We keep meeting customers who build patrol, inspection and mapping machines and don't want to develop the vehicle underneath. I'd like to sell them a small four-wheeled unmanned ground vehicle that already finds its way, so they only bolt on their own equipment. Think 100 a year at a mid-market price: sound industrial quality, but no tooling we can't pay back.

It carries 50 kg on top, on four M6 threads spaced 400 x 200 mm, because that's what their mounting plates have. Loaded, it should do 1.4 m/s on the level, climb 20° all day and 30° briefly, and take a 60 mm kerb one wheel at a time with every wheel still carrying weight. I want 130 mm under the belly, and it must turn round in 4.5 m without scuffing grass or painted floors. With its wheels straight it goes through a 900 mm doorway. Keep it under 1,100 mm long, 850 mm high and 90 kg empty. It works in rain, dust and splashed mud (IP54), up to 35 °C, for 2.5 hours a charge, and the battery has to come out with the load still on. It needs a level view all round over a load 200 mm high, and a close view ahead. Customers also want somewhere to bring out their own connectors on both sides. An emergency stop must cut the drives and hold it on a slope whatever the software is doing. If it gets stuck, people will drag it out by one point, loaded, at 1,200 N.

We have the usual machine shop, sheet-metal and welding bays, a router and some printers. Regular suppliers do castings, forgings, mouldings, extrusions, springs, rubber, coating and circuit boards, and we buy standard components.

## Design

## What the ground asks of each wheel

I allow 80 kg for the vehicle. With 50 kg on top it weighs 1,275 N, or 319 N a wheel. I take the loaded centre of mass as 350 mm up.

- **20° slope:** with a 676 mm wheelbase, the rear wheels carry 69% of the weight. On 300 mm tyres each needs 1,275 × sin 20° × 0.15 × 0.69 / 2 = 22.5 N m, before rolling loss.
- **30° slope:** the same sum with 80% on the rear gives 38 N m.
- **60 mm kerb:** a wheel lifting its own load needs 319 N × 0.12 m = 38 N m.
- **Potholes:** I take 4 g at one wheel, 1,275 N.

With rolling loss, the drives therefore need 24 N m continuously on hard ground, 27.5 N m on grass, and 43 N m briefly.

## Choosing how it rolls, turns and springs

| Question | Options | Choice and reason |
|---|---|---|
| Turning | Skid steering; four steered wheels; two steered wheels | Two. Skid steering scuffs grass and floors. Steering the rear as well adds a second servo and bar, and the front pair already turns inside 4.5 m. |
| Springing | Rigid frame; independent wishbones | Wishbones. On a kerb a rigid frame leaves a wheel with little or no load. |
| Motors | In the wheels; inside the hull | Inside. A 2.9 kg gearmotor would roughly double a 3 kg wheel, and sit in the mud. |
| Tyres | 400 mm; 300 mm | 300 mm. On 400 mm the 20° slope needs 30 N m at each rear wheel. |
| Battery | 20 Ah; 30 Ah | 30 Ah. At 25.6 V, 20 Ah allows only 205 W over 2.5 hours, and driving on grass takes about 290 W. |

## Drive through a moving corner

Each wheel has a 24 V, 300 W brushless gearmotor lying lengthwise in the hull. Its 0.95 N m × 30 × 0.88 gives 25 N m, with a 50 N m peak. At 100 rpm the vehicle does 1.57 m/s.

A bought half-shaft with two constant-velocity joints reaches the hub, and its outer stub is the axle. It slopes 24° at rest. At full droop and lock the outer joint reaches an estimated 45° of its 47°. Two 6004 bearings carry each hub.

## Suspension around the half-shaft

The coil-over stands above the half-shaft and straddles it with a fork. The 5.8 mm wire, 36.2 mm mean diameter and 6.75 coils give 81,500 × 5.8⁴ / (8 × 36.2³ × 6.75) = 36 N/mm. The spring moves 0.49 as far as the tyre, so the tyre sees 8.6 N/mm and the payload settles it by 123 / 8.6 = 14 mm.

The tyre moves about 70 mm in all. A soft helper spring opens in droop and keeps the main spring seated. The lower arms are 20 mm thick, with a web between their legs so that both take the wheel's fore-and-aft thrust.

## Steering without a rack

One servo turns a 45 mm crank, whose roller drives a square bar in acetal guides. Turning a stationary wheel takes about 319 N × 0.8 × 0.06 m = 15 N m. Through 60 mm steering arms, two wheels need 500 N at the bar, or 22.5 N m of the servo's 25. Nose-down on 20° this rises to about 30 N m, against a 45 N m peak.

Shoulders on the bar stop it at 26.5 mm, just past the 25.8 mm of full lock. At the rear, the same rods end on fixed lugs.

## Hull, deck and towing

A welded aluminium tub has a narrow box at each axle and a wide bay between for the battery. The 3 mm deck closes it on a foam gasket. Payload threads are M6 clinch nuts under the deck, shut by flush screws when unused.

The tow eyes are in a 12 mm plate held by ribs at ±76 mm. A 1,200 N pull at one eye, 54 mm outside a rib, bends the plate most beside its middle cut-out, 22 mm inside the rib: 1,200 × 54 × (130 / 152) / (35.5 × 12² / 6) = 65 MPa. The nearer M5 screw takes 1,200 × 206 / 152 = 1,626 N. The eye's lower end lies 9 mm further down the plate than the screw, so prying adds up to 22%: 140 MPa.

## Power, heat and the stop

At peak the motors draw 4 × 30 A and the servo 12 A, about 135 A with the rest. The battery gives 150 A for 30 s. Current passes a 125 A fuse, an isolator and a contactor to two dual controllers. The stop button lies in series with the contactor coil and the brake supply, so no software can override it.

Two filtered fans blow from nose to tail. With an estimated 490 W of loss and 70 m³/h, the air warms by about 21 K.

Leads leave the tub through sealed connectors and split cable entries. Slack loops let the nose lift off. Two cameras look out of openings in its window. The lidar stands on a mast, and the computer, radio and satellite receiver sit in a rear box under a plastic lid that lets the aerials work.

## Making 100 a year

| Pieces | Material | Process and what it asks |
|---|---|---|
| Tub plates | 5052-H32 | Laser, bending, welding; tabs locate the brackets, and pivots are drilled in line afterwards |
| Deck, cover, hatches, skids | 5052-H32 | Laser, bending where needed; clinch nuts give thin sheet its threads |
| Nose, tail, chins | ASA | Vacuum forming; nose and tail share one tool with 1° draft |
| Socket surrounds, hooks, clamp shoe | ASA | Printing; no tool |
| Wishbones, damper forks, box ends | 6061-T6 | Milling from plate |
| Knuckles, steering bar, bellcrank | 7075-T6 | Milling; the bellcrank's splines are broached |
| Hubs | 7075-T6 | Turning, broaching |
| Rims | A356 | Sand casting; bead seats and hub turned |
| Mast housing | 6063-T6 | Sawn extrusion, milled |
| Bar guides, battery runners | Acetal | Milling |
| Springs | Spring steel | Coiling; main springs shot-peened |

Gearmotors, half-shafts, dampers, ball joints, tyres, sensors and electrical units are bought.

## Assembly and getting back in

The tub is welded, drilled and coated first. Gearmotors and servo go in from above, the steering bar from the side. Each corner is built on the bench, hung on its pivots and shimmed. Electrics, deck and skin follow, then mast, rear box and wheels.

The battery slides out through the left hatch after two hatch screws, two clamp screws and its two plugs. The 118 mm pack has 1 mm below it and 5 mm above in the opening.

## Check against the brief

| Target | Verdict |
|---|---|
| 50 kg on M6, 400 x 200 mm | Thread pattern met, but fit missed: the mast stands inside it, so a mounting plate needs an opening; strength to be tested |
| 1.4 m/s | Met: 1.57 m/s at rated motor speed |
| 20° continuous, 30° brief | 20° not shown on hard ground: 22.5 N m plus 1.2 for 2% rolling loss leaves only 5% of 25, on a guessed loss and centre of mass. Missed on grass, where 8% makes it 27.5, so only for a time. Before release the motors must give 1.15 N m continuously instead of 0.95: 1.15 × 30 × 0.88 = 30.4 N m, a tenth to spare because the 8% is a guess; what they add in weight and heat has to be worked out. 30° torque met: 38 N m plus 5 on grass, of 50. Grip to be tested |
| 60 mm kerb, all wheels loaded | Wheel load met: each corner moves 15 mm, which changes it by 15 × 8.6 = 129 of 319 N; grip to be tested |
| 130 mm under the belly | Met: 152 mm loaded, below the screw heads |
| Turn in 4.5 m, no scuffing | Circle met: about 4.1 m over the outer tyre with the inner wheel at 30°, 2 × √(1.87² + 0.83²); scuffing to be tested: at that lock the outer wheel turns 24° where free rolling asks 21°, so the steering arms must be re-angled if it leaves marks |
| 900 mm doorway | Met: 818 mm, about 13 mm more when loaded |
| 1,100 mm long, 850 mm high | Met: 976 and 744 mm |
| 90 kg empty | Met: the pieces add up to about 80 kg, against a first estimate of 70 kg |
| IP54, 35 °C | To be tested; air inside would reach about 56 °C, and the makers must confirm what motors, controllers and battery can give at that heat |
| 2.5 hours | To be tested; 768 Wh allows 307 W, against about 290 W on grass: 1,275 N × 8% rolling loss × 1.4 m/s / 0.7, plus 87 W for the electronics |
| Battery out under load | Way out met; the plugs lie about 180 mm inside, in a 50 mm gap beside the pack, so reaching them is to be tested |
| View over a 200 mm load; close view ahead | Level view met: lidar window starts 253 mm above the deck. Close view not shown: there are two nose cameras, but their lens angle, which sets how near they see the ground, has to be specified |
| Customer connectors | Met: a 54 x 22 mm opening each side |
| Stop and hold | Stop met by the circuit; holding to be tested: 38 N m at a wheel asks 38 / 30 = 1.3 N m of its motor's brake |
| 1,200 N tow | Plate and screws met: 65 MPa of 6061-T6's 240, and 140 MPa of a class 8.8 screw's 640; welds to be tested |
| Mid-market price, tooling that pays back | Not costed: pieces, labour, forming tools, casting pattern and extrusion die have to be priced over 100 a year |
| Finds its way | Not shown: sensors and computer are drawn, but the navigation software has to be chosen and proven |

Some tight places stay open. At full bump and lock the tyre clears the shell by an estimated 3.8 mm, so packed mud will rub: the wheel wells must grow or the bump travel shrink. Loaded, the suspension reaches its stops at about 1.9 g; what the dampers' bump buffers pass on at 4 g has to be worked out. The lower ball studs hang 83 mm above the ground beside the tyres, and the buyer has yet to be asked whether that is enough. The lower arms' estimated 133 MPa at 4 g still needs a test. The mast stands in the middle of the payload threads: a mounting plate needs an opening of about 150 x 180 mm to drop over it, and a 200 mm load in front of it blocks the mast's stereo camera. Before release the mast must move forward, ahead of the threads; the room for it above the steering servo, and a nose that still comes off round it to reach the filters, have to be worked out. The model has neither this change, nor more room round the tyres, nor the stronger motors yet: it still has the mast among the payload threads, the 3.8 mm at the tyres and the 0.95 N m motors.

design.py (build123d, millimetres) builds the pieces and their assembly, and ends with product, the parts list, where each made piece names the folder of its shop programs. Its other words: bodies: what moves as one, the first standing still; joins: how the copies of a body hold; joints: a tree, each at 0 in the pose drawn; stops: copies that meet at the end of a range; loops: pins that close a linkage; rolls: how it runs on the floor; springs: their two ends; cables: drawn only; order: each copy with the way it comes from, and how far; show: about six seconds of the product at work; along: threaded on before the wire is fixed; carries: the load of its use; yearly: how many are made in a year; spec: the ratings, loads, sizes and flows of such a product; drives: what moves each axis; tools: tool points with their payload. Part 1 of 4:

FILE: design.py
"""A four-wheeled inspection robot. x points to its left, y to its rear, z up."""

import functools
import math

from build123d import *


# ---------------------------------------------------------------- wheels
TYRE_R, LUGS, BEAD_GRIP = 150, 28, 1.75
SIPE_X, SIPE_W, SIPE_DEPTH = 11, 1, 3  # a cut across each lug, near the tread's middle
FITTING_LINE = [(51, 92), (52.5, 92.5), (52, 94)]  # the rib on each sidewall that shows its bead is seated
WHEEL_X, AXLE_Y, AXLE_Z = 352, 338, TYRE_R
RIM_R, BEAD_R, RIM_HALF, RIM_LIP = 88, 82.5, 48, 4  # 6.5 inch bead seats
WELL_R, WELL_Z = 75, (-14, 2)  # the drop centre over which the tyre is levered on
RIM_BACK, RIM_FACE = 16, 21  # the disc's two faces, from the tyre's middle
FLANGE_ROOT_R, HUMP_H, HUMP_Z, HUMP_RAMP = 1.5, 1, (29.5, 35.5), 2  # the humps keep a soft tyre's beads on their seats
WHEEL_PCD, WHEEL_BOLTS, PILOT_D = 72, 6, 50
VALVE_AT, VALVE_Z, VALVE_RISE, VALVE_SEAT_D, VALVE_BOSS = 75, 24, 30, 16, (80, 11)  # it leans out over the hub, clear for an air chuck
CAP_H, CAP_SEAT_D, CAP_RECESS_D = 15, 43.3, 30
PRY_GROOVE = 1.5  # at the cap's foot, for a blade
RING_BORE, RING_CORD, RING_GROOVE, RING_AT = 40, 2, 2.5, 3.5  # the O-ring that holds the cap, squeezed 15%

# ---------------------------------------------------------------- suspension, as (x, z) of a left corner
LOW_PIVOT, UP_PIVOT, DAMPER_TOP = (134, 188), (157, 255), (203, 350)
KINGPIN_X, LOW_BALL_Z, UP_BALL_Z = 289, 117, 206
DROOP, BUMP = 28, 39  # at the lower ball; the tyre moves 70, and stays clear of the shell at full lock
BAY = 38  # half the room between a bulkhead and its pivot bracket
SHIM_T, SLEEVE_FLANGE_D, SLEEVE_FLANGE_T = 0.5, 20, 1.5  # shims are picked from 0.1 to 1.5 to fill the bay as welded
SLEEVE_END = BAY - SHIM_T
ARM_OUT, ARM_IN, ARM_T = SLEEVE_END - SLEEVE_FLANGE_T - 1.1, 26.1, 20
ARM_TIP, ARM_NOSE = 18, 20  # from the ball to the arm's end, and the solid length behind that end
ARM_RELIEF = (22, 2.5)  # length and depth of the step in a lower arm that clears the outer joint at full droop
ARM_CORNER_R = 6  # inside the arms' windows
ARM_WEB = (40, 52)  # along the lower arm: a web between its legs, so that both take the wheel's thrust
FORK_AT = 92  # along the lower arm
SLEEVE_D, SLEEVE_PLAY, SLEEVE_BORE, SPACER_D, BUSH_D, BUSH_L = 12, 0.05, 8.2, 16, 14, 9
BALL_D, BALL_RISE, BALL_SET = 16, 14, 18  # ball, its height over the ear, and the set of the head in degrees
FORK_R, FORK_IN, FORK_OUT, FORK_CROWN, FORK_TOP = 12, 15, 25, 58, 70
SPRING_OD, SPRING_WIRE, SPRING_COILS, SPRING_FITTED, SPRING_FREE = 42, 5.8, 6.75, 89, 97  # 36 N/mm, shot-peened: the payload takes 14 of the bump, and the stop comes at 1.9 g
HELPER_OD, HELPER_WIRE, HELPER_COILS, HELPER_FITTED, HELPER_FREE = 37, 2.5, 2, 15, 27  # it opens in droop and keeps the main spring seated
DAMPER_D, COUPLER_T, COUPLER_TRAVEL = 26, 3, 8  # the coupler slides on the damper between the two springs
COUPLER_CLIP = (28, 25, 1.2)  # an SW 26 snap ring in its groove
SEAT_D, SEAT_T, SEAT_SPIGOT, EYE_W = 44, 4, SPRING_OD / 2 - SPRING_WIRE - 0.5, 16
TIE_ROD_D, TIE_THREADS = 14, {10: 20, 8: 22}  # depth of each thread

# ---------------------------------------------------------------- knuckle and hub, from the kingpin outward
EAR_T, FLANGE_X, FLANGE_T, FLANGE_HALF = 10, 20, 12, 40
BEARING_X, BEARING_W, BEARING_GAP, BEARING_BORE, BEARING_OD = 31, 12, 6, 20, 42  # two 6004-2RS
HUB_X = BEARING_X + 2 * BEARING_W + BEARING_GAP
BARREL_D, BARREL_END, CLIP_GROOVE_D, CLIP_GROOVE_W = 56, HUB_X + 4, 44.5, 1.85  # groove for DIN 472 42
HUB_L, HUB_FLANGE_D, HUB_FLANGE_T, HUB_BOSS_D, HUB_RECESS_D = 15, 88, 13, 27, 36  # the flange runs 1 from the barrel and screens the bearing
STUB_WAY_D, STUD_HOLE = 34, 8.1
COLLAR_D, INNER_SPACER_D, OUTER_SPACER_BORE = 26, 26, 36
HUB_NUT_H, STUB_END = 16.1, 95.6  # DIN 6926 M12; two threads stand out of it
SHIELD_D, SHIELD_T = 122, 2
SHIELD_SCREWS = [(y, z) for y in (-28, 28) for z in (-22, 22)]
# ISO 14 splines of six teeth, as (minor, major, width). At peak torque their flanks bear 41, 57 and 59 MPa.
HUB_SPLINE, OUTPUT_SPLINE, SERVO_SPLINE, SPLINE_PLAY = (16, 20, 4), (13, 16, 3.5), (11, 14, 3), 0.04
FLANK_PLAY = 0.12  # they centre on the minor diameter; across a tooth they have the play of the sliding fit, H11/d10
BELL_R, BELL_NECK_D, BELL_HUB_L, OUTPUT_SPLINE_L, BELL_SCREW_AT = 17, 22, 38, 18, 29  # the constant-velocity joints, from their centres
TRACK_R, TRACK_OFFSET, JOINT_BALL_D, JOINT_ANGLE, RACE_R, BELL_INSIDE_R = 10.5, 2.5, 6, 47, 9, 12.5
SHAFT_TUBE_D, SHAFT_NECK_D, SHAFT_HEX, SHAFT_NECK_L, SHAFT_SLEEVE_L, SHAFT_SPLINE_L, BOOT_L = 19, 11, 13, 34, 124, 96, 46

# ---------------------------------------------------------------- drives and steering
DRIVE_Z, INNER_JOINT_X = 215, 143
MOTOR_X, MOTOR_L, MOTOR_PILOT, MOTOR_PCD = 65, 230, 50, 70
STEER_ARM, TIE_INNER = (-10, 60), (155, 80, 254)  # from the kingpin; from the axle
BAR, BAR_WIDE, ROLLER_D = 16, 44, 16
BAR_TRAVEL, BAR_RELIEF_R = 26.5, 5.5  # its shoulders meet the guides just past full lock, before an outer joint runs out of angle
BAR_Y, BAR_Z = TIE_INNER[1] + BAR - AXLE_Y, TIE_INNER[2] + 1
CRANK_R, CRANK_T, CRANK_ARM_T, CRANK_BOSS_R, CRANK_Z = 45, 18, 9, 15, 266
STEER_SWING = 35  # turns the inner wheel 30 degrees and the outer one 24
SERVO_Y, SERVO_PCD, SERVO_PILOT = BAR_Y - 40, 56, 40
SHELF_Z, SHELF_T, SHELF_Y, SHELF_PLAY = 290, 3, (-330, -175), 1  # it goes in with that much room a side, which shims take up
SHELF_SCREWS = [(y, SHELF_Z + 22) for y in (-315, -195)]
GUIDE_T, GUIDE_SCREWS, WIPER_T, WIPER_PLATE_T = 8, (-31, 31), 2, 2.5  # the plate holds the guide against the bar's shoulder

# ---------------------------------------------------------------- hull
HALF, NOSE, DECK, BELLY = 310, 463, 433, 169
SEAM, SHOULDER, DECK_HALF, WAIST, BILGE = 148, 399, 264, 340, 214
FACE_HALF, CORNER_Y, CORNER_Z, BROW_Y, FACE_LOW, CHIN_Y, CHIN_Z = 214, 397, 387, 414, 305, 445, 280
SKIN, EDGE_R, CHIN_WALL, GAP = 3, 10, 2.3, 0.5
DRAFT = 1  # the shells' upright faces lean in by this angle
ARCH_Y, ARCH_Z = 213, 292
ARCH_CUT = (262, 276, 384, 395)  # the chin's opening round the dampers: half width, rear edge, front edge and that before their bolts
WELL_ROOF, WELL_WALL, WELL_BACK = 341, [(251, -410), (239, -250)], (-222, -245)  # the chin's recess for a tyre at full bump and lock
HOOK_X, HOOK_W, EAR_L = 225, 30, 12  # the nose hooks under two ears of the top frame
WINDOW_W, WINDOW_H, WINDOW_R, WINDOW_Z, BEZEL_RIM = 392, 45, 9, 357, 3
EYE_X, EYE_SIZE, MIC_X = 41, 23, 86
SHELL_SCREW_Y, SHELL_SCREW_Z, SHELL_SCREW_PITCH = -373, 369, 29
GRILLE_Y, GRILLE_PITCH, GRILLE_HOLE = -340, 5.2, 3.5
PORT_Y, PORT_Z, PORT_W, PORT_H, PORT_R = -206, 368, 84, 42, 7
PORT_SCREWS = [(-33, -12), (-33, 12)]
HATCH_Z, HATCH_T = (234, 376), 2
CUPS = [(-95, 347, 48, 32), (118, 264, 35, 34)]  # y, z, width, height
STIFFENER, STIFFENER_WALL, STIFFENER_Z = (270, 40, 10), 1.5, 305  # keeps the hatch's free corners on their gasket
CUP_DEPTH, HATCH_SCREW_Y, VENT_AT = 16, 108, (-121, 258)
COVER_SCREWS = [(y, 386) for y in (-129, 0, 129)]
SKID = [(-443, 278), (-415.5, 208), (-389.5, 173)]  # y, z of the plate's outer face
SKID_HALF, SKID_T, RAIL_W, RAIL_T, RIB_X, RIB_T = 102, 4, 34, 2, 76, 10
SKID_SCREW_AT, SLOT_AT, CHEEK_SCREW_AT, SKID_LOW_AT = 14, 25, 46, 22  # down the slopes
CHEEK_T, CHEEK_HALF, TOW_X = 12, 166, 130

# ---------------------------------------------------------------- tub
BOX_HALF, WALL_T, BULKHEAD_T, CROSS_Y, CROSS_T = 102, 3, 6, 155, 2
FLOOR, END_Y = BELLY + SKIN, AXLE_Y + BAY
DECK_T, GASKET_T, FRAME_T, FRAME_W, FRAME_HALF, DECK_NARROW = 3, 2.5, 5, 20, 268, 5
DECK_Z = DECK - SKIN - DECK_T
FRAME_Z = DECK_Z - GASKET_T - FRAME_T
DOOR_HALF, DOOR_Z = 140, (243, 367)
GUSSET_T, CHIN_SCREWS = 6, [(RIB_X, -403), (150, -184)]
GUSSET_RIB = 15  # each arch gusset runs on to its pivot bracket as a rib, which takes the pull of a toe lug
BRACKET_SCREWS = (150, 180)
TAB_L, TAB_PLAY, BRACKET_TABS, LUG_TAB = 20, 0.2, (270, 370), 242  # tabs set the pivot brackets and toe lugs in the axle walls for welding
FEED_D, WALL_FEED, END_FEEDS, FEED_REACH = 16, (-190, 368), [(x, 310) for x in (-EYE_X, EYE_X)], 22  # M16 x 1.5 feed-through connectors
FAN, FAN_T, FILTER_T, AIR_D, FAN_PITCH = 80, 25, 10, 76, 71.5  # the hole pattern of an 80 mm fan
MAT_HALF, MAT_CORNER, MAT_T = 38.5, 12, 6  # filter mats keep spray and dust out of the tub
FAN_SCREWS = [(u * FAN_PITCH / 2, v * FAN_PITCH / 2) for u in (-1, 1) for v in (-1, 1)]
INLETS, OUTLET = [(x, 372) for x in (-46, 46)], (-228, 365)  # in the front bulkhead, under the nose; in each rear axle wall, under the tail
PAYLOAD_HOLES = [(x, y) for x in (-200, 200) for y in (-100, 100)]  # M6 in the deck, shut by flush screws
DECK_SCREWS = [(sx * x, sy * y) for x, y in ((252, 50), (252, 145), (175, 145), (91, 165), (91, 270), (91, 370), (30, 370)) for sx in (-1, 1) for sy in (-1, 1)]

# ---------------------------------------------------------------- electrics
POST_H, TRAY_T, TRAY_X, TRAY_HALF = 65, 3, (-284, 186), 135
TRAY_Z = FLOOR + POST_H + TRAY_T
GUIDE_POSTS = [(x, y) for x in (-110, 110) for y in (-98, 98)]
END_POSTS = [(-254, -4), (-254, 104)]
SILL_POSTS = [(230, y) for y in (-98, 98)]
BATTERY, RUNNER_T, RUNNER_H = (300, 180, 118), 4, 18
RUNNER_END, RUNNER_WALL_END, RUNNER_FLARE, RUNNER_NOSE_R = HALF - 7, 280, (25, 6), 2  # the runners reach the hatch's sill
BATTERY_Z, PAD_T = TRAY_Z + RUNNER_T, 2.5
GRIP, GRIP_Z, PLUG_X = (20, 100, 24), 68, 110  # a recess in each end of the pack; its plugs lie at the hatch's end
CLAMP_SCREWS = [(170, -30), (170, 30)]
CONTROLLER_X, CONTROLLER, BUS = 185, (110, 140, 54), (50, 50, 54)
FUSE_AT, BRANCH_AT, CONTACTOR_AT, RESISTOR_AT, IMU_AT = (-150, 121), (-262, 58), (-222, 8), (0, 275), (-50, -205)
SWITCH_HOLE, ISOLATOR_DEEP, ISOLATOR_PITCH, ISOLATOR_KEY, KEY_OPENING = 22.5, 46, 40, 62, (100, 50, 9)  # the isolator sits in the rear bulkhead, its key inside the tail
STOP_X, STOP_DEEP = 124, 48  # the stop button sits in the back of the rear box, above the tail
LANES = [6.5 * (k - 2.5) for k in range(7)]  # cables side by side through the deck
ENTRY, ENTRY_CUT, ENTRY_ROOM, ENTRY_SCREWS = (84, 30, 17), (56, 22, 3), (90, 36, 8), [(-36, 0), (36, 0)]  # split cable entries, which stand above any water on the deck
BOARD_AT, BOARD, BOARD_T, BOARD_RISE = (-239, -74), (84, 112), 1.6, 11
BOARD_HOLES = [(x, y) for x in (-37, 37) for y in (-51, 51)]
BOARD_PLUGS = {"supply": (-20, 47), "coil": (0, 47), "stop": (20, 47), "computer": (32, 26), "inertial": (32, 2), "left fan": (32, -22), "right fan": (18, -47), "drives": (-6, -47)}
FEET = {"Controller": [(x, y) for x in (-45, 45) for y in (-60, 60)], "Bus block": [(0, -15), (0, 15)], "Dump resistor": [(0, -45), (0, 45)],
        "Fuse holder": [(-22, 0), (22, 0)], "Branch fuse": [(0, -14), (0, 14)], "Contactor": [(0, -14), (0, 14)], "Inertial unit": [(-12, 0), (12, 0)],
        "Computer": [(x, y) for x in (-42, 42) for y in (-42, 42)], "Radio": [(0, -30), (0, 30)], "Satellite receiver": [(0, -30), (0, 30)]}

# ---------------------------------------------------------------- mast
MAST_Y, MAST_HALF, MAST_CHAMFER, MAST_WALL = -11, 69, 12, 6
FOOT_T, FOOT_EDGE_R, MAST_POST_H, MAST_FLOOR_T, MAST_H, MAST_TOP_T = 14, 2, 16, 4, 177, 10
MAST_Z = DECK + FOOT_T + MAST_POST_H + MAST_FLOOR_T
MAST_BOLTS = [(x, y) for x in (-48, 48) for y in (-48, 48)]
MAST_CORNERS = [(x, y) for x in (-58, 58) for y in (-58, 58)]
MAST_HOLE_D, COLUMN_D, COLUMN_BORE, COLUMN_SINK, MAST_POST_D, PANEL_T = 30, 114, 106, 8, 14, 2
SIDE_PANEL_W, SIDE_PANEL_SCREWS = 86, [(u, v) for u in (-35, 35) for v in (12, 167)]
FRONT_PANEL, FRONT_PANEL_SCREWS = (104, 87), [(u, v) for u in (-42, 42) for v in (15, 78)]
MAST_VENT, MAST_VENT_Z = (48, 40), 35
DRAIN = (12, 2)  # under the foot: rain from the vents runs out at the rear
CAMERA, CAMERA_Z, LENS_X, CAMERA_SCREW_X = (128, 72, 33), 134, 26, 20
LIDAR_D, LIDAR_BASE, LIDAR_BAND, LIDAR_CAP = 135, 32, 35, 23
LIDAR_SCREWS = [(x, y) for x in (-32, 32) for y in (-32, 32)]

# ---------------------------------------------------------------- rear box
CASE_Y, CASE_X, CASE_HALF, CASE_R = 280, 200, 114, 10
CASE_FLOOR_T, CASE_H, LID_T, CASE_WALL_T, CASE_WEB, CASE_LEG_X, CASE_WALL_X = 3, 75, 8, 3, 8, 156, 187
CASE_BOLTS = [(x, y) for x in (-70, 70) for y in (-85, 70)]
CASE_CORNERS = [(x, y) for x in (-191, 191) for y in (-105, 105)]
LID_POSTS, LID_GAP = [(x, y) for x in (-50, 50) for y in (-104, 104)], 2  # the lid rides on foam, squeezed from 3
LID_SCREWS, LID_HOLE, LID_RECESS = CASE_CORNERS + LID_POSTS, 7.5, (12.5, 3)  # it can grow 1 each way round its shoulder screws
LID_PICK_Y, LID_PICK_D = 56, 3  # holes in the lid's side edges, to pick it off its gasket
CASE_HOLE_Y = -65
CASE_WALL_SCREWS = [(x, z) for x in (-169, 169) for z in (-26, 26)]
CASE_PANEL, CASE_PANEL_SCREWS = (184, 54), [(x, z) for x in (-80, 80) for z in (-19, 19)]
CASE_SIDE_SCREWS = [(y, z) for y in (-90, 90) for z in (-26, 26)]
CONNECTOR_FRAME, CONNECTOR_FRAME_T, PLUG_Y = (150, 53), 8, 65
FRAME_END_SCREWS = [(y, z) for y in (-PLUG_Y - 2, PLUG_Y + 2) for z in (-17, 17)]
FRAME_LUG_SCREWS = [(y, z) for y in (-21, 21) for z in (-27, 27)]
BLANK_SCREWS = [(y, z) for y in (-34, 34) for z in (-11, 11)]
COMPUTER_AT, RADIO_AT, RECEIVER_AT, LINK_Y = (0, 42), (135, -10), (-135, 30), 30
AERIAL_AT, AERIAL = (90, 0), (20, 90, 1)  # stuck under the lid, above the metal walls

# ---------------------------------------------------------------- threads
PITCH = {2.5: 0.45, 3: 0.5, 4: 0.7, 5: 0.8, 6: 1, 8: 1.25, 10: 1.5, 12: 1.75}
CLEAR = {2.5: 2.9, 3: 3.4, 4: 4.5, 5: 5.5, 6: 6.6, 8: 8.4, 10: 10.2}
CLINCH, STANDOFF_HOLE, LEAD_IN = {4: 5.4, 5: 6.4, 6: 8.7}, 4.2, 0.4  # holes for clinch nuts and M3 clinch standoffs
UP = (Align.CENTER, Align.CENTER, Align.MIN)
DOWN = (Align.CENTER, Align.CENTER, Align.MAX)
X, Y, Z = Vector(1, 0, 0), Vector(0, 1, 0), Vector(0, 0, 1)


# ================================================================ places
def facing(at, way):
    """A place whose z points along way."""
    return Location(Plane(Vector(at), z_dir=Vector(way)))


def aimed(start, end):
    """A place at start whose x points to end, with z upward; and the distance between the two."""
    run = Vector(end) - Vector(start)
    return Location(Plane(Vector(start), x_dir=run, z_dir=run.cross(Z.cross(run)))), run.length


def point(place, at=(0, 0, 0)):
    return (place * Pos(at)).position


def way(place, along):
    return point(place, along) - place.position


def side(xz, y=0):
    return Vector(xz[0], y, xz[1])


ENDS = [Rot(0, 0, 0), Rot(0, 0, 180)]  # front and rear; also left and right
CORNER_NAMES = ["front left", "front right", "rear left", "rear right"]
CORNERS = [Pos(0, y, 0) * turn for y in (-AXLE_Y, AXLE_Y) for turn in ENDS]  # x points outboard
HANDS = [1, -1, -1, 1]  # the sign of a corner's y that points to the robot's middle
HANDED = list(zip(CORNERS, HANDS))
QUARTERS = [(sx, sy) for sy in (-1, 1) for sx in (1, -1)]
LOW_BALL, UP_BALL = Vector(KINGPIN_X, 0, LOW_BALL_Z), Vector(KINGPIN_X, 0, UP_BALL_Z)
LOW_ARM, LOW_L = aimed(side(LOW_PIVOT), LOW_BALL)
UP_ARM, UP_L = aimed(side(UP_PIVOT), UP_BALL)
KNUCKLE = Pos(KINGPIN_X, 0, AXLE_Z)
OUTWARD = Location(Plane.YZ)  # z outboard, y up
SHAFT, SHAFT_L = aimed((INNER_JOINT_X, 0, DRIVE_Z), KNUCKLE.position)
FORK_EYE = point(LOW_ARM, (FORK_AT, 0, 0))
DAMPER_L = (side(DAMPER_TOP) - FORK_EYE).length
DAMPER = Location(Plane(FORK_EYE, x_dir=Y.cross(side(DAMPER_TOP) - FORK_EYE), z_dir=side(DAMPER_TOP) - FORK_EYE))
SPRING_Z = FORK_TOP + SEAT_T
COUPLER_Z = SPRING_Z + SPRING_FITTED
TOP_SEAT_Z, COUPLER_CLIP_Z = COUPLER_Z + COUPLER_T + HELPER_FITTED, COUPLER_Z - SEAT_T - COUPLER_TRAVEL - COUPLER_CLIP[2]
LEAN = math.tan(math.radians(DRAFT))


def arm_swing(travel):
    """Degrees that the lower arm rises for that much wheel travel."""
    drop = LOW_PIVOT[1] - LOW_BALL_Z
    return math.degrees(math.asin(drop / LOW_L) - math.asin((drop - travel) / LOW_L))


def damper_stroke(travel):
    return DAMPER_L - (side(DAMPER_TOP) - point(LOW_ARM * Rot(0, -arm_swing(travel), 0), (FORK_AT, 0, 0))).length


def tie_ends(hand):
    return Vector(TIE_INNER[0], hand * TIE_INNER[1], TIE_INNER[2]), Vector(KINGPIN_X + STEER_ARM[0], hand * STEER_ARM[1], UP_BALL_Z)


def tie(hand):
    return aimed(*tie_ends(hand))[0]


def on_flank(sx, y, z):
    """A place on the front shell's side: x rearward, z along the robot's +x on the left and -x on the right."""
    return Location(Plane((sx * (HALF + GAP + (SHOULDER - z) * LEAN), y, z), x_dir=Y, z_dir=(sx, 0, LEAN)))


def on_face(x, z):
    """A place on the front shell's face: x to the left, y up, z forward."""
    return Location(Plane((x, -NOSE - (SHOULDER - z) * LEAN, z), x_dir=X, z_dir=(0, -1, LEAN)))


def on_skid(slope, x, down):
    """A place on the skid plate's upper (0) or lower (1) slope: y up the slope, z outward."""
    top, foot = (Vector(0, *p) for p in SKID[slope:slope + 2])
    fall = (foot - top).normalized()
    return Location(Plane(top + fall * down + X * x, x_dir=X, z_dir=fall.cross(X)))


TIE_L = aimed(*tie_ends(1))[1]
ROD_END_L = 22  # from the rod end's ball to the tie rod
MAST, CASE = Pos(0, MAST_Y, MAST_Z), Pos(0, CASE_Y, DECK)
MAST_FACES = [Rot(0, 0, turn) * Pos(0, -MAST_HALF, 0) * Location(Plane.XZ) for turn in (0, 90, 180, 270)]  # front, left, rear, right
CASE_MID = CASE_FLOOR_T + CASE_H / 2
CASE_SIDES = [CASE * end * Pos(CASE_X, 0, CASE_MID) * OUTWARD for end in ENDS]
CASE_FRONTS = [CASE * end * Pos(0, -CASE_HALF, CASE_MID) * Location(Plane.XZ) for end in ENDS]
BRACKETS = [on_flank(sx, SHELL_SCREW_Y, SHELL_SCREW_Z) * Pos(0, 0, -SKIN - 0.1) for sx in (1, -1)]
BRACKET_LEG = -END_Y - BULKHEAD_T - SHELL_SCREW_Y  # the bulkhead's face, along a bracket's x
BRACKET_HOLES = [(BRACKET_LEG - SKIN, 0, x - HALF + SKIN) for x in BRACKET_SCREWS]


# ================================================================ sketch and hole helpers
def path(points, closed=False):
    """Lines through (u, v) points; a third number rounds that corner."""
    spots, edges, ends = [Vector(p[0], p[1]) for p in points], [], []
    for k, p in enumerate(points):
        radius, here = (p[2] if len(p) > 2 else 0), spots[k]
        if not radius:
            ends.append((here, here))
            continue
        back, on = (spots[k - 1] - here).normalized(), (spots[(k + 1) % len(spots)] - here).normalized()
        half = math.acos(back.dot(on)) / 2
        ends.append((here + back * (radius / math.tan(half)), here + on * (radius / math.tan(half))))
        edges.append(Edge.make_three_point_arc(ends[-1][0], here + (back + on).normalized() * (radius / math.sin(half) - radius), ends[-1][1]))
    return edges + [Edge.make_line(a[1], b[0]) for a, b in zip(ends, ends[1:] + ends[:closed]) if (a[1] - b[0]).length > 1e-6]


def outline(*points):
    face = Face(Wire.combine(path(points, True))[0])
    return face if face.normal_at().Z > 0 else -face


def both_sides(*points):
    """The outline whose right half is given, mirrored about v."""
    return outline(*points, *[(-p[0], *p[1:]) for p in points[::-1]])


def both_edges(*points):
    """The outline whose upper half is given, mirrored about u."""
    return outline(*points, *[(p[0], -p[1], *p[2:]) for p in points[::-1]])


def shifted(points, by):
    """The line through points, moved to its left."""
    spots = [Vector(p[0], p[1]) for p in points]
    lefts = [Z.cross(b - a).normalized() for a, b in zip(spots, spots[1:])]
    return [tuple(p + (a + b) * (by / (1 + a.dot(b))))[:2] for p, a, b in zip(spots, lefts[:1] + lefts, lefts + lefts[-1:])]


def bent(points, thickness, radius):
    """The section of a bent sheet: one face runs through points, and the metal lies to its left."""
    spots = [Vector(*p) for p in points]
    turns = [0, *[math.copysign(1, (b - a).cross(c - b).Z) for a, b, c in zip(spots, spots[1:], spots[2:])], 0]
    radii = {0: (0, 0), 1: (radius + thickness, radius), -1: (radius, radius + thickness)}
    return outline(*[(*p, radii[t][0]) for p, t in zip(points, turns)], *[(*p, radii[t][1]) for p, t in zip(shifted(points, thickness), turns)][::-1])


def holes(spots, d):
    """Round holes in the sketch that is being built."""
    with Locations(*spots):
        Circle(d / 2, mode=Mode.SUBTRACT)


def bores(places, d, depth):
    """Flat-bottomed holes into the piece that is being built, down each place's z."""
    with Locations(*places):
        Cylinder(d / 2, depth, align=DOWN, mode=Mode.SUBTRACT)


def tapped(places, d, depth):
    """Blind threads, drilled three pitches deeper."""
    bores(places, d, depth)
    bores(places, round(d - PITCH[d] + 0.01, 1), depth + 3 * PITCH[d])


def sunk(places, d, depth):
    """Clearance holes with the countersink of ISO 10642."""
    bores(places, CLEAR[d], depth)
    with Locations(*places):
        Cone(CLEAR[d] / 2, 1.13 * d, 1.13 * d - CLEAR[d] / 2, align=DOWN, mode=Mode.SUBTRACT)


def seats(places, d, depth):
    """Reamed holes with a lead-in."""
    bores(places, d, depth)
    with Locations(*places):
        Cone(d / 2, d / 2 + LEAD_IN, LEAD_IN, align=DOWN, mode=Mode.SUBTRACT)


def downward(spots, z=0):
    """Places on a face that looks down."""
    return [facing((*p, z), -Z) for p in spots]


def upward(spots, z=0):
    return [Pos(*p, z) for p in spots]


def moved(spots, by):
    return [(x + by[0], y + by[1]) for x, y in spots]


def circle_of(pcd, count, start):
    return [(pcd / 2 * math.cos(a), pcd / 2 * math.sin(a)) for a in (math.radians(start + 360 * k / count) for k in range(count))]


def splines(sizes, play=0):
    """The section of six straight splines, one of them on y: a hub's bore, or with play its shaft."""
    minor, major, width = sizes[0] - play, sizes[1] - play, sizes[2] - (FLANK_PLAY if play else 0)
    with BuildSketch() as section:
        with PolarLocations(0, 3, angular_range=180):
            Rectangle(width, major)
        if play:
            Circle(major / 2, mode=Mode.INTERSECT)
        Circle(minor / 2)
    return section.sketch


def turned(*profile):
    """A piece turned about z from its (radius, z) section."""
    with BuildPart() as piece:
        with BuildSketch(Plane.XZ):
            add(outline(*profile))
        revolve(axis=Axis.Z)
    return piece.part


def tube(outside, bore, length, edge=0):
    r, b = outside / 2, bore / 2
    if not edge:
        return turned((b, 0), (r, 0), (r, length), (b, length))
    return turned((b, 0), (r - edge, 0), (r, edge), (r, length - edge), (r - edge, length), (b, length))


# ================================================================ tub: a weldment of aluminium 5052
PAN_LINE = [(-HALF, WAIST - GAP), (-HALF, BILGE), (BILGE - BELLY - HALF, BELLY), (HALF - BILGE + BELLY, BELLY), (HALF, BILGE), (HALF, WAIST - GAP)]
SLOPE = (DECK - SHOULDER) / (HALF - DECK_HALF)
JAMB_X, JAMB_KNEE = HALF - SKIN, SHOULDER - 2.5
WING = [(149, 173, 15), (151, 208, 30), (172, 243, 15), (172, 285, 25), (219, 337, 15)]
WING_WINDOW = [(114, 274, 6), (156, 286, 10), (190, 332, 6), (114, 354, 6)]
PIVOTS = [LOW_PIVOT, UP_PIVOT, DAMPER_TOP]
TOE_LUG_Y = TIE_INNER[1] + BAR / 2 + BULKHEAD_T / 2
FLOOR_POSTS = GUIDE_POSTS + SILL_POSTS + END_POSTS
FLOOR_SCREWS = [*(p for x in (CONTROLLER_X, -CONTROLLER_X) for p in moved(FEET["Controller"], (x, 0))), *FEET["Bus block"], *moved(FEET["Dump resistor"], RESISTOR_AT)]


def make_belly_pan():
    edge = CROSS_Y + CROSS_T + 1
    with BuildPart() as pan:
        with BuildSketch(Plane.XZ):
            add(bent(PAN_LINE, SKIN, 4))
        extrude(amount=ARCH_Y + 2, both=True)
        with BuildSketch(Plane.YZ):  # the side: wings over the wheel arches, and the hatch's notch
            add(both_sides((edge, BELLY - 1), (edge, ARCH_Z, 12), (ARCH_Y, WAIST - GAP), (SEAM + GAP, WAIST - GAP), (SEAM + GAP, HATCH_Z[0] - GAP, 2)))
        extrude(amount=HALF + 1, both=True, mode=Mode.INTERSECT)
        with BuildSketch(Plane.XY.offset(BELLY)):  # the floors of both axle boxes
            Rectangle(2 * BOX_HALF, 2 * END_Y)
        extrude(amount=SKIN)
        bores(downward(FLOOR_SCREWS, BELLY), CLEAR[4], SKIN)
        bores(downward(FLOOR_POSTS, BELLY), CLEAR[5], SKIN)
    return pan.part


def make_cross_wall():
    foot, knee = shifted(PAN_LINE, SKIN)[3:5]
    with BuildPart() as wall:
        with BuildSketch():
            add(outline((BOX_HALF, FLOOR), (*foot, 5), (*knee, 5), (JAMB_X, JAMB_KNEE, 7), (JAMB_X - (FRAME_Z - JAMB_KNEE) / SLOPE, FRAME_Z), (BOX_HALF, FRAME_Z)))
        extrude(amount=CROSS_T / 2, both=True)
    return wall.part


def axle_wall(steered):
    """Drawn in (y, z) of the front box."""
    with BuildPart() as wall:
        with BuildSketch():
            add(outline((-END_Y, FLOOR), (-CROSS_Y, FLOOR), (-CROSS_Y, FRAME_Z), (-END_Y, FRAME_Z)))
            holes([(-AXLE_Y, DRIVE_Z)], MOTOR_PILOT + 0.3)  # gearmotor flange: pilot 50, four M5 on a 70 circle
            holes(moved(circle_of(MOTOR_PCD, 4, 45), (-AXLE_Y, DRIVE_Z)), CLEAR[5])
            with Locations(*[(BAY + BULKHEAD_T / 2 - AXLE_Y, z) for z in BRACKET_TABS], *[(TOE_LUG_Y - AXLE_Y, LUG_TAB)] * (not steered)):
                Rectangle(BULKHEAD_T + TAB_PLAY, TAB_L + TAB_PLAY, mode=Mode.SUBTRACT)
            if steered:
                with Locations((BAR_Y, BAR_Z)):
                    RectangleRounded(BAR_WIDE + 4, BAR + 8, 2, mode=Mode.SUBTRACT)
                holes([(BAR_Y + y, BAR_Z) for y in GUIDE_SCREWS], CLINCH[4])
                holes(SHELF_SCREWS, CLEAR[5])
                holes([WALL_FEED], FEED_D + 0.3)
            else:
                holes([OUTLET], AIR_D)
                holes(moved(FAN_SCREWS, OUTLET), CLINCH[4])
        extrude(amount=WALL_T / 2, both=True)
    return wall.part


def make_front_axle_wall():
    return axle_wall(True)


def make_rear_axle_wall():
    return axle_wall(False)


def end_plate(front):
    with BuildPart() as bulkhead:
        with BuildSketch():
            add(both_sides((BOX_HALF + 2, BELLY), (BOX_HALF + 10, WING[0][1]), *WING, (WING[-1][0], 386, 8), (132, 386, 20), (BOX_HALF + 2, FRAME_Z)))
            for sx in (1, -1):
                add(outline(*[(sx * x, z, r) for x, z, r in WING_WINDOW]), mode=Mode.SUBTRACT)
                holes([(sx * x, z) for x, z in PIVOTS], CLEAR[8])
                holes([(sx * point(BRACKETS[0], p).X, point(BRACKETS[0], p).Z) for p in BRACKET_HOLES], 5)
            if front:
                holes(END_FEEDS, FEED_D)
                holes(INLETS, AIR_D)
                holes([p for inlet in INLETS for p in moved(FAN_SCREWS, inlet)], CLEAR[4])
            else:
                holes([(0, WINDOW_Z)], SWITCH_HOLE)
        extrude(amount=BULKHEAD_T)
    return bulkhead.part


def make_bulkhead():
    return end_plate(True)


def make_rear_bulkhead():
    return end_plate(False)


def tabs(heights):
    """Tabs on the sketch that is being built; they reach through an axle wall."""
    with Locations(*[(BOX_HALF - WALL_T / 2, z) for z in heights]):
        Rectangle(WALL_T, TAB_L)


def make_pivot_bracket():
    top = DAMPER_TOP[1] + 16
    with BuildPart() as bracket:
        with BuildSketch():
            add(outline((BOX_HALF, WING[0][1]), *WING, (WING[-1][0], top, 15), (BOX_HALF + 40, top + 6, 20), (BOX_HALF + 8, FRAME_Z + FRAME_T), (BOX_HALF, FRAME_Z + FRAME_T)))
            tabs(BRACKET_TABS)
            add(outline(*WING_WINDOW), mode=Mode.SUBTRACT)
            holes(PIVOTS, CLEAR[8])
        extrude(amount=BULKHEAD_T / 2, both=True)
    return bracket.part


def make_toe_lug():
    x, z, half, rib_z = TIE_INNER[0], TIE_INNER[2], 12, CHIN_Z - GUSSET_T
    with BuildPart() as lug:
        with BuildSketch():
            add(outline((BOX_HALF, z - 3 * half), (x + half, z - half + 2, 10), (x + half, z + half, 10), (BOX_HALF + GUSSET_RIB, rib_z), (BOX_HALF, rib_z)))
            tabs([LUG_TAB])
            holes([(x, z)], CLEAR[8])
        extrude(amount=BULKHEAD_T / 2, both=True)
    return lug.part


def make_arch_gusset():
    y, end, rib = -CROSS_Y - CROSS_T, BAY + BULKHEAD_T - AXLE_Y, BOX_HALF + GUSSET_RIB
    with BuildPart() as gusset:
        with BuildSketch():
            add(outline((BOX_HALF + 6, y), (240, y), (240, y - 10), (rib, y - 60, 10), (rib, end), (BOX_HALF, end), (BOX_HALF, y - 6)))
            holes(CHIN_SCREWS[1:], 4)
        extrude(amount=GUSSET_T / 2, both=True)
    return gusset.part


def make_nose_rib():
    """Drawn in (y, z). It carries the cheek plate, the skid's lower end and the chin."""
    flat = lambda place, z: tuple(point(place, (0, 0, z)))[1:]
    back, deep = -END_Y - BULKHEAD_T, -SKID_T - CHEEK_T
    a, b = flat(on_skid(0, 0, 0), deep), flat(on_skid(0, 0, 72.5), deep)
    top = (a[0] + (b[0] - a[0]) * (a[1] - CHIN_Z) / (a[1] - b[1]), CHIN_Z)
    toe = flat(on_skid(1, 0, 36), -SKID_T)
    with BuildPart() as rib:
        with BuildSketch(Plane.YZ):
            add(outline((back, CHIN_Z), top, b, flat(on_skid(0, 0, 72.5), -SKID_T - 2), flat(on_skid(1, 0, 4), -SKID_T), toe, (back, toe[1])))
        extrude(amount=RIB_T / 2, both=True)
        tapped([Pos(0, CHIN_SCREWS[0][1], CHIN_Z)], 4, 8)
        tapped([on_skid(0, 0, CHEEK_SCREW_AT) * Pos(0, 0, deep)], 5, 10)
        tapped([on_skid(1, 0, SKID_LOW_AT) * Pos(0, 0, -SKID_T)], 5, 11.5)
    return rib.part


def make_hatch_frame():
    reach = JAMB_X - FRAME_HALF - 1.9
    with BuildPart() as frame:
        with BuildSketch(Plane.XZ):
            add(bent([(JAMB_X, BILGE + 6), (JAMB_X, JAMB_KNEE), (JAMB_X - reach, JAMB_KNEE + reach * SLOPE)], SKIN, 4))
        extrude(amount=CROSS_Y, both=True)
        with BuildSketch(Plane.YZ.offset(JAMB_X)):
            with Locations((0, sum(DOOR_Z) / 2)):
                RectangleRounded(2 * DOOR_HALF, DOOR_Z[1] - DOOR_Z[0], 4)
            with Locations(*COVER_SCREWS):
                Circle(CLINCH[4] / 2)
        extrude(amount=-SKIN, mode=Mode.SUBTRACT)
    return frame.part


def make_hatch_lug():
    with BuildPart() as lug:
        with BuildSketch():
            add(both_edges((-9, 12, 6), (CROSS_Y - HATCH_SCREW_Y, 12)))
            holes([(0, 0)], 5)
        extrude(amount=GUSSET_T / 2, both=True)
    return lug.part


def deck_outline(inset, radius, narrower=0):
    x, y, bx, by = FRAME_HALF - inset - narrower, CROSS_Y + CROSS_T - inset, BOX_HALF - inset, END_Y + BULKHEAD_T - inset
    return both_sides((bx, -by, radius), (bx, -y, radius), (x, -y, radius), (x, y, radius), (bx, y, radius), (bx, by, radius))


def make_top_frame():
    with BuildPart() as frame:
        with BuildSketch():
            add(deck_outline(0, 2))
            with Locations((HOOK_X, -CROSS_Y - CROSS_T), (-HOOK_X, -CROSS_Y - CROSS_T)):
                RectangleRounded(HOOK_W + 6, 2 * EAR_L, 3)
            add(deck_outline(FRAME_W, 8, DECK_NARROW), mode=Mode.SUBTRACT)
            holes(DECK_SCREWS, 4)
        extrude(amount=FRAME_T)
    return frame.part


def make_deck_gasket():
    with BuildPart() as gasket:
        with BuildSketch():
            add(deck_outline(3, 4, DECK_NARROW))
            add(deck_outline(FRAME_W, 8, DECK_NARROW), mode=Mode.SUBTRACT)
            holes(DECK_SCREWS, 8)
        extrude(amount=3.5)  # closed-cell foam, squeezed to the spacers' GASKET_T
    return gasket.part


DECK_NUTS = moved(MAST_BOLTS, (0, MAST_Y)) + moved(CASE_BOLTS, (0, CASE_Y)) + PAYLOAD_HOLES
ENTRY_SPOTS = [(0, MAST_Y), (0, CASE_Y + CASE_HOLE_Y)]


def make_deck_plate():
    with BuildPart() as deck:
        with BuildSketch():
            add(deck_outline(3, 4, DECK_NARROW))
            holes(DECK_NUTS, CLINCH[6])
            holes([p for spot in ENTRY_SPOTS for p in moved(ENTRY_SCREWS, spot)], CLINCH[4])
            with Locations(*ENTRY_SPOTS):
                RectangleRounded(*ENTRY_CUT, mode=Mode.SUBTRACT)
        extrude(amount=DECK_T)
        sunk(upward(DECK_SCREWS, DECK_T), 4, DECK_T)
    return deck.part


# ================================================================ skin
def facet(a, b, c):
    """The plane through three points, looking out of the nose."""
    a, b, c = Vector(a), Vector(b), Vector(c)
    normal = (b - a).cross(c - a)
    return Plane(a, z_dir=normal if normal.dot(a - Vector(0, -250, 360)) > 0 else -normal)


def faceted(planes, inset, low, high):
    """The body inside the planes, its edges rounded, less inset all over."""
    with BuildPart() as body:
        with Locations((0, -100, low)):
            Box(900, 600, high - low, align=(Align.CENTER, Align.MAX, Align.MIN))
        for plane in planes:
            split(bisect_by=plane.offset(-EDGE_R), keep=Keep.BOTTOM)
        offset(amount=EDGE_R - inset, kind=Kind.ARC)
    return body.part


@functools.cache
def nose_body(inset):
    flank = HALF + GAP
    planes = [Plane.XY.offset(DECK), Plane(on_face(0, SHOULDER)), facet((0, -NOSE, SHOULDER), (1, -NOSE, SHOULDER), (0, -BROW_Y, DECK))]
    for s in (1, -1):
        a, b = Vector(s * FACE_HALF, -NOSE, CORNER_Z), Vector(s * flank, -CORNER_Y, CORNER_Z)
        inward = Z.cross(b - a).normalized() * s
        planes += [Plane(on_flank(s, 0, SHOULDER)), facet((s * flank, 0, SHOULDER), (s * flank, 1, SHOULDER), (s * (DECK_HALF + GAP), 0, DECK)),
                   facet(a, b, a + Z + inward * LEAN), facet(a, b, a + Z * (DECK - CORNER_Z) + inward * 49)]
    return faceted(planes, inset, BELLY, 2 * DECK)


RIM_CLIP, RIM_CORNER = (203, 315), (304, -402)  # where the shell's rim leaves the face, and where it reaches the waist


@functools.cache
def bare_shell():
    a, b = Vector(FACE_HALF, -NOSE, RIM_CLIP[1]), Vector(*RIM_CORNER, WAIST)
    with BuildPart() as scrap:
        with BuildSketch(Plane.XZ):
            add(outline((RIM_CLIP[0], FACE_LOW), (400, FACE_LOW), (400, WAIST), (RIM_CLIP[0] + (WAIST - FACE_LOW) * (FACE_HALF - RIM_CLIP[0]) / (RIM_CLIP[1] - FACE_LOW), WAIST)))
        extrude(amount=2 * NOSE)
        split(bisect_by=Plane(a, z_dir=(b - a).cross(Z.cross(b - a))), keep=Keep.BOTTOM)
        mirror(about=Plane.YZ)
    with BuildPart() as shell:
        add(nose_body(0))
        add(nose_body(SKIN), mode=Mode.SUBTRACT)
        split(bisect_by=Plane.XZ.offset(SEAM), keep=Keep.TOP)
        split(bisect_by=Plane.XY.offset(FACE_LOW), keep=Keep.TOP)
        add(scrap.part, mode=Mode.SUBTRACT)
        bores(shell_screws(10), CLEAR[4], 20)
    return shell.part


def shell_screws(rise=0):
    return [on_flank(sx, SHELL_SCREW_Y, SHELL_SCREW_Z) * Pos(0, v * SHELL_SCREW_PITCH / 2, rise) for sx in (1, -1) for v in (-1, 1)]


GRILLE = [(u, v) for row in range(-4, 5) for k in range(-4, 5) for u, v in [((k + row % 2 / 2) * GRILLE_PITCH, row * GRILLE_PITCH * 0.85)] if abs(u) < 19 and abs(u) + abs(v) < 29]


def make_front_shell():
    with BuildPart() as shell:
        add(bare_shell())
        with BuildSketch(Plane(on_face(0, WINDOW_Z).position, x_dir=X, z_dir=-Y)):
            RectangleRounded(WINDOW_W, WINDOW_H, WINDOW_R)
        extrude(amount=2 * SKIN, both=True, mode=Mode.SUBTRACT)
        for sx in (1, -1):
            with BuildSketch(Plane(on_flank(sx, PORT_Y, PORT_Z).position, x_dir=Y, z_dir=X * sx)):
                RectangleRounded(PORT_W, PORT_H, PORT_R)
                with Locations(*moved(GRILLE, (GRILLE_Y - PORT_Y, sx * (SHELL_SCREW_Z - PORT_Z)))):
                    Circle(GRILLE_HOLE / 2)
            extrude(amount=2 * SKIN, both=True, mode=Mode.SUBTRACT)
    return shell.part


def make_rear_shell():
    """From the front shell's tool, and turned round on the robot."""
    with BuildPart() as shell:
        add(bare_shell())
        with BuildSketch(Plane(on_face(0, WINDOW_Z).position, x_dir=X, z_dir=-Y)):  # a hand reaches the isolator's key here
            RectangleRounded(*KEY_OPENING)
        extrude(amount=2 * SKIN, both=True, mode=Mode.SUBTRACT)
        bores([Pos(x, -CASE_Y - y, DECK) for x, y in CASE_BOLTS], 11, SKIN + 1)  # round the box's spacers
        with BuildSketch(Plane((0, -CASE_Y - CASE_HOLE_Y, DECK))):  # round the cable entry
            RectangleRounded(*ENTRY_ROOM)
        extrude(amount=-SKIN - 1, mode=Mode.SUBTRACT)
    return shell.part


def make_shell_hook():
    """Drawn in (y, z): bonded under the nose's top, its tongue slides under an ear of the top frame."""
    top, tongue, stem = DECK - SKIN, FRAME_Z - GAP, -CROSS_Y - CROSS_T - EAR_L - 1
    with BuildPart() as hook:
        with BuildSketch():
            add(outline((stem, top), (stem - 30, top), (stem - 30, top - 4), (stem - 8, top - 4, 3), (stem - 8, tongue - 6, 3), (stem + 10, tongue - 6), (stem + 10, tongue - 2), (stem + 7, tongue), (stem, tongue)))
        extrude(amount=HOOK_W / 2, both=True)
    return hook.part


CHIN_HALF, CHIN_NOSE, CHIN_TOP = JAMB_X - 0.6, NOSE - SKIN + GAP, WAIST + 4
CHIN_PLAN = [(CHIN_HALF, -CROSS_Y - CROSS_T - 1), (CHIN_HALF, -CORNER_Y + 1, 8), (FACE_HALF - 1.5, -CHIN_NOSE, 8)]


def wheel_well(inset):
    """The room that the left tyre sweeps, grown by inset."""
    (a, b), rise = (Vector(*p, CHIN_Z) for p in WELL_WALL), WELL_ROOF - CHIN_Z
    walls = [Plane.XY.offset(WELL_ROOF), Plane(a, z_dir=Vector(32, 0, rise).cross(b - a)), Plane((0, WELL_BACK[0], CHIN_Z), z_dir=(0, rise, WELL_BACK[0] - WELL_BACK[1]))]
    with BuildPart() as well:
        with Locations((HALF, -AXLE_Y, CHIN_Z)):
            Box(240, 400, 160)
        for wall in walls:
            split(bisect_by=wall.offset(-EDGE_R), keep=Keep.BOTTOM)
        offset(amount=EDGE_R + inset, kind=Kind.ARC)
    return well.part


@functools.cache
def chin_body(inset):
    """The underside of the nose, carried on past its rim."""
    planes = [Plane((0, 0, CHIN_Z), z_dir=-Z), facet((0, -CHIN_NOSE, FACE_LOW), (1, -CHIN_NOSE, FACE_LOW), (0, -CHIN_Y, CHIN_Z))]
    for s in (1, -1):
        planes += [facet((s * CHIN_HALF, 0, WAIST - 1), (s * CHIN_HALF, 1, WAIST - 1), (s * 250, 0, CHIN_Z)),
                   facet((s * FACE_HALF, -CHIN_NOSE, RIM_CLIP[1]), (s * (RIM_CORNER[0] - SKIN), RIM_CORNER[1] + 2, WAIST), (s * 206, -CHIN_Y, CHIN_Z))]
    run, fall = ARCH_Y - CROSS_Y - CROSS_T - 1, WAIST - ARCH_Z
    slope = shifted([(-ARCH_Y + 2 - run, WAIST + fall), (-ARCH_Y + 2 + run * 1.15, WAIST - fall * 1.15), (-100, WAIST - fall * 1.15)], inset)
    well = wheel_well(inset)
    with BuildPart() as body:
        add(faceted(planes, inset, BELLY, WAIST + 40))
        add([well, well.mirror(Plane.YZ)], mode=Mode.SUBTRACT)
        with BuildSketch(Plane.YZ):  # the sloping rear wall of the wheel arches
            add(outline(*slope, (-100, slope[0][1])))
        extrude(amount=HALF + 20, both=True)
    return body.part


def chin_opening():
    x, rear, front, notch = ARCH_CUT
    return both_sides((BOX_HALF + 3, -SEAM), (BOX_HALF + 3, -rear, 6), (x, -rear, 12), (x, -notch, 12), (185, -notch, 12), (170, -front, 12))


def chin_plan():
    with BuildSketch() as plan:
        add(both_sides(*CHIN_PLAN))
        add(chin_opening(), mode=Mode.SUBTRACT)
    return plan.sketch


def make_chin():
    plan = chin_plan()
    with BuildPart() as chin:
        add(chin_body(0))
        add(chin_body(CHIN_WALL), mode=Mode.SUBTRACT)
        with BuildSketch(Plane.XY.offset(CHIN_Z - 1)):
            add(plan)
            holes([(sx * u, v) for u, v in CHIN_SCREWS for sx in (1, -1)], 5)
        extrude(amount=CHIN_TOP - CHIN_Z + 1, mode=Mode.INTERSECT)
    return chin.part


def make_shell_bracket():
    """z looks out of the shell, x runs rearward. One leg lies on the bulkhead, the other carries the shell."""
    half, root = 23, BRACKET_HOLES[0][2] - 10
    with BuildPart() as bracket:
        with BuildSketch(Plane.XZ):
            add(bent([(12, 0), (BRACKET_LEG - SKIN, 0), (BRACKET_LEG - SKIN, root)], SKIN, 4))
        extrude(amount=half, both=True)
        with BuildSketch(Plane.YZ):
            add(both_sides((half, 1), (half, -25), (8, -85), (8, root, 4)))
        extrude(amount=100, both=True, mode=Mode.INTERSECT)
        bores([facing(p, -X) for p in BRACKET_HOLES], CLEAR[5], SKIN)
        bores(upward([(0, v * SHELL_SCREW_PITCH / 2) for v in (-1, 1)]), CLINCH[4], SKIN)
    return bracket.part

def make_centre_cover():
    skirt = HATCH_Z[1] + GAP
    with BuildPart() as cover:
        with BuildSketch(Plane.XZ):
            add(bent([(HALF, skirt), (HALF, SHOULDER), (DECK_HALF, DECK), (-DECK_HALF, DECK), (-HALF, SHOULDER), (-HALF, skirt)], SKIN, EDGE_R - SKIN))
        extrude(amount=SEAM - GAP, both=True)
        bores([facing((sx * HALF, y, z), X * sx) for sx in (1, -1) for y, z in COVER_SCREWS], CLEAR[4], SKIN)
        bores(upward(moved(MAST_BOLTS, (0, MAST_Y)) + PAYLOAD_HOLES, DECK), CLEAR[6], SKIN)
        with BuildSketch(Plane((0, MAST_Y, DECK))):  # round the cable entry
            RectangleRounded(*ENTRY_ROOM)
        extrude(amount=-SKIN, mode=Mode.SUBTRACT)
    return cover.part


def make_hatch():
    """Drawn in (y, z); the right one is the left one turned over."""
    with BuildPart() as hatch:
        with BuildSketch():
            with Locations((0, sum(HATCH_Z) / 2)):
                RectangleRounded(2 * SEAM - 2 * GAP, HATCH_Z[1] - HATCH_Z[0], 2)
            for y, z, w, h in CUPS:
                with Locations((y, z)):
                    RectangleRounded(w + 0.4, h + 0.4, 6.2, mode=Mode.SUBTRACT)
            holes([VENT_AT], 12.3)
        extrude(amount=HATCH_T / 2, both=True)
    return hatch.part


def make_hatch_gasket():
    with BuildPart() as gasket:
        with BuildSketch():
            RectangleRounded(2 * SEAM - 2 * GAP, HATCH_Z[1] - HATCH_Z[0], 2)
            RectangleRounded(2 * DOOR_HALF, DOOR_Z[1] - DOOR_Z[0], 4, mode=Mode.SUBTRACT)
        extrude(amount=1.5)  # squeezed to 1 when the cups seat on their lugs, which are jigged from the jamb
    return gasket.part


def make_hatch_stiffener():
    length, wide, deep = STIFFENER
    with BuildPart() as stiffener:
        with BuildSketch(Plane.YZ):
            Rectangle(wide, deep)
            Rectangle(wide - 2 * STIFFENER_WALL, deep - 2 * STIFFENER_WALL, mode=Mode.SUBTRACT)
        extrude(amount=length / 2, both=True)
    return stiffener.part


def hatch_cup(y, z, w, h):
    """A finger recess whose lip draws the hatch shut; its screw lies in the floor."""
    wall, lip = 1.5, 1.2
    with BuildPart() as cup:
        with BuildSketch():
            RectangleRounded(w, h, 6)
        extrude(amount=-CUP_DEPTH)
        with BuildSketch():
            RectangleRounded(w + 2 * lip, h + 2 * lip, 6 + lip)
        extrude(amount=1)
        with BuildSketch(Plane.XY.offset(1)):
            RectangleRounded(w - 2 * wall, h - 2 * wall, 6 - wall)
        extrude(amount=1 - CUP_DEPTH, mode=Mode.SUBTRACT)
        bores([Pos(math.copysign(HATCH_SCREW_Y, y) - y, 0, 0)], CLEAR[5], CUP_DEPTH)
    return cup.part


def make_upper_cup():
    return hatch_cup(*CUPS[0])


def make_lower_cup():
    return hatch_cup(*CUPS[1])


PORT_OPENING, PORT_DEPTH = (16, 44, 32), 12  # its middle along the insert, width, height


def make_shoulder_insert():
    at, w, h = PORT_OPENING
    with BuildPart() as insert:
        with BuildSketch():
            RectangleRounded(PORT_W - 0.8, PORT_H - 0.8, PORT_R - 0.4)
        extrude(amount=-SKIN)
        with BuildSketch(Plane.XY.offset(-SKIN)):  # the flange that is bonded behind the shell
            with Locations((-2, 0)):
                RectangleRounded(PORT_W + 10, PORT_H + 5, 4)
        extrude(amount=SKIN - PORT_DEPTH)
        with BuildSketch():
            with Locations((at, 0)):
                RectangleRounded(w, h, 3)
        extrude(amount=-PORT_DEPTH, mode=Mode.SUBTRACT)
        bores(upward(PORT_SCREWS), CLEAR[4], PORT_DEPTH)
    return insert.part


WINDOW_T, WINDOW_SINK, BEZEL_DEPTH = 3, 1.5, 12
EYE_SCREWS = [(-19, 0), (19, 0)]


def make_bezel():
    eyes = [(sx * EYE_X, 0) for sx in (1, -1)]
    with BuildPart() as bezel:
        with BuildSketch():
            RectangleRounded(WINDOW_W - 0.8, WINDOW_H - 0.8, WINDOW_R - 0.4)
        extrude(amount=-SKIN)
        with BuildSketch(Plane.XY.offset(-SKIN)):  # the flange that is bonded behind the shell
            RectangleRounded(WINDOW_W + 14, WINDOW_H + 14, 12)
        extrude(amount=SKIN - BEZEL_DEPTH)
        with BuildSketch():
            RectangleRounded(WINDOW_W - 2 * BEZEL_RIM, WINDOW_H - 2 * BEZEL_RIM, 6)
        extrude(amount=-WINDOW_T - WINDOW_SINK, mode=Mode.SUBTRACT)
        with BuildSketch():
            with Locations(*eyes):
                RectangleRounded(EYE_SIZE + 1, EYE_SIZE + 1, 3.5)
        extrude(amount=-BEZEL_DEPTH, mode=Mode.SUBTRACT)
        bores(upward([p for eye in eyes for p in moved(EYE_SCREWS, eye)]), 3, BEZEL_DEPTH)
    return bezel.part


def make_window():
    with BuildPart() as window:
        with BuildSketch():
            RectangleRounded(WINDOW_W - 2 * BEZEL_RIM - 0.6, WINDOW_H - 2 * BEZEL_RIM - 0.6, 5.7)
            with Locations((EYE_X, 0), (-EYE_X, 0)):
                RectangleRounded(EYE_SIZE + 0.6, EYE_SIZE + 0.6, 3.3, mode=Mode.SUBTRACT)
            holes([(MIC_X, 0), (-MIC_X, 0)], 3)
        extrude(amount=WINDOW_T)
    return window.part


def skid_screws(x, rise):
    return [on_skid(0, x, SKID_SCREW_AT) * Pos(0, 0, rise), on_skid(1, x, SKID_LOW_AT) * Pos(0, 0, rise)]


def make_skid_plate():
    with BuildPart() as skid:
        with BuildSketch(Plane.YZ):
            add(bent(SKID, SKID_T, 6))
        extrude(amount=SKID_HALF, both=True)
        with BuildSketch(Plane(on_skid(0, 0, SLOT_AT))):
            RectangleRounded(80, 19, 7)
        extrude(amount=-SKID_T, mode=Mode.SUBTRACT)
        bores(skid_screws(RIB_X, 0) + skid_screws(-RIB_X, 0), CLEAR[5], SKID_T)
    return skid.part


def make_left_skid_rail():
    with BuildPart() as rail:
        with BuildSketch(Plane.YZ.offset(SKID_HALF)):
            add(bent(shifted(SKID, -RAIL_T), RAIL_T, 6 + SKID_T))
        extrude(amount=-RAIL_W)
        bores(skid_screws(RIB_X, RAIL_T), CLEAR[5], RAIL_T)
    return rail.part


def make_right_skid_rail():
    with BuildPart() as rail:
        add(make_left_skid_rail())
        mirror(about=Plane.YZ, mode=Mode.REPLACE)
    return rail.part


SLOT_SCREWS = [(-14, -SLOT_AT), (14, -SLOT_AT)]


def make_cheek_plate():
    """Both cheeks with their tow eyes in one plate behind the skid; y runs up the slope."""
    with BuildPart() as plate:
        with BuildSketch():
            add(both_sides((CHEEK_HALF, -5.5, 2), (CHEEK_HALF - 5, -30, 40), (CHEEK_HALF - 24, -72, 8)))
            with Locations((TOW_X, -38), (-TOW_X, -38)):
                SlotOverall(34, 25, rotation=90, mode=Mode.SUBTRACT)
            with Locations((0, -66)):  # lightening
                RectangleRounded(2 * RIB_X - 32, 50, 8, mode=Mode.SUBTRACT)
            holes([(sx * RIB_X, -SKID_SCREW_AT) for sx in (1, -1)] + SLOT_SCREWS, 5)
        extrude(amount=-CHEEK_T)
        sunk(upward([(sx * RIB_X, -CHEEK_SCREW_AT) for sx in (1, -1)]), 5, CHEEK_T)
    return plate.part


# ================================================================ suspension and hubs
def from_both_sides(x, half):
    return [facing((x, s * half, 0), Y * s) for s in (1, -1)]


def wishbone(length, shoulder, window_shoulder, web=None):
    """x runs from the pivot to the ball."""
    tip, r = length - ARM_TIP, ARM_T / 2
    mouth, nose = (-2 * r, ARM_IN), [(window_shoulder, ARM_IN, 12), (tip - ARM_NOSE, 17, ARM_CORNER_R)]
    with BuildPart() as arm:
        with BuildSketch():
            add(both_edges((-r, ARM_OUT), (shoulder, ARM_OUT, 30), (tip, 14, 3)))
            if web:
                add(both_edges(mouth, (web[0], ARM_IN, ARM_CORNER_R)), mode=Mode.SUBTRACT)
                add(both_edges((web[1], ARM_IN, ARM_CORNER_R), *nose), mode=Mode.SUBTRACT)
            else:
                add(both_edges(mouth, *nose), mode=Mode.SUBTRACT)
        extrude(amount=r, both=True)
        with BuildSketch(Plane.XZ):  # round ends about the pivot
            SlotCenterPoint((length / 2, 0), (0, 0), ARM_T)
        extrude(amount=BAY, both=True, mode=Mode.INTERSECT)
        seats(from_both_sides(0, ARM_OUT), BUSH_D, ARM_OUT)  # H7, for the bushes
        bores([facing((tip, 0, 0), X)], CLEAR[10], ARM_NOSE + 1)
    return arm.part


def make_lower_arm():
    with BuildPart() as arm:
        add(wishbone(LOW_L, 118, 110, ARM_WEB))
        seats(from_both_sides(FORK_AT, ARM_OUT), SLEEVE_D, ARM_OUT)
        with Locations((LOW_L - ARM_TIP, 0, ARM_T / 2)):
            Box(2 * ARM_RELIEF[0], 2 * ARM_OUT, ARM_RELIEF[1], align=DOWN, mode=Mode.SUBTRACT)
    return arm.part


def make_upper_arm():
    return wishbone(UP_L, 80, 74)
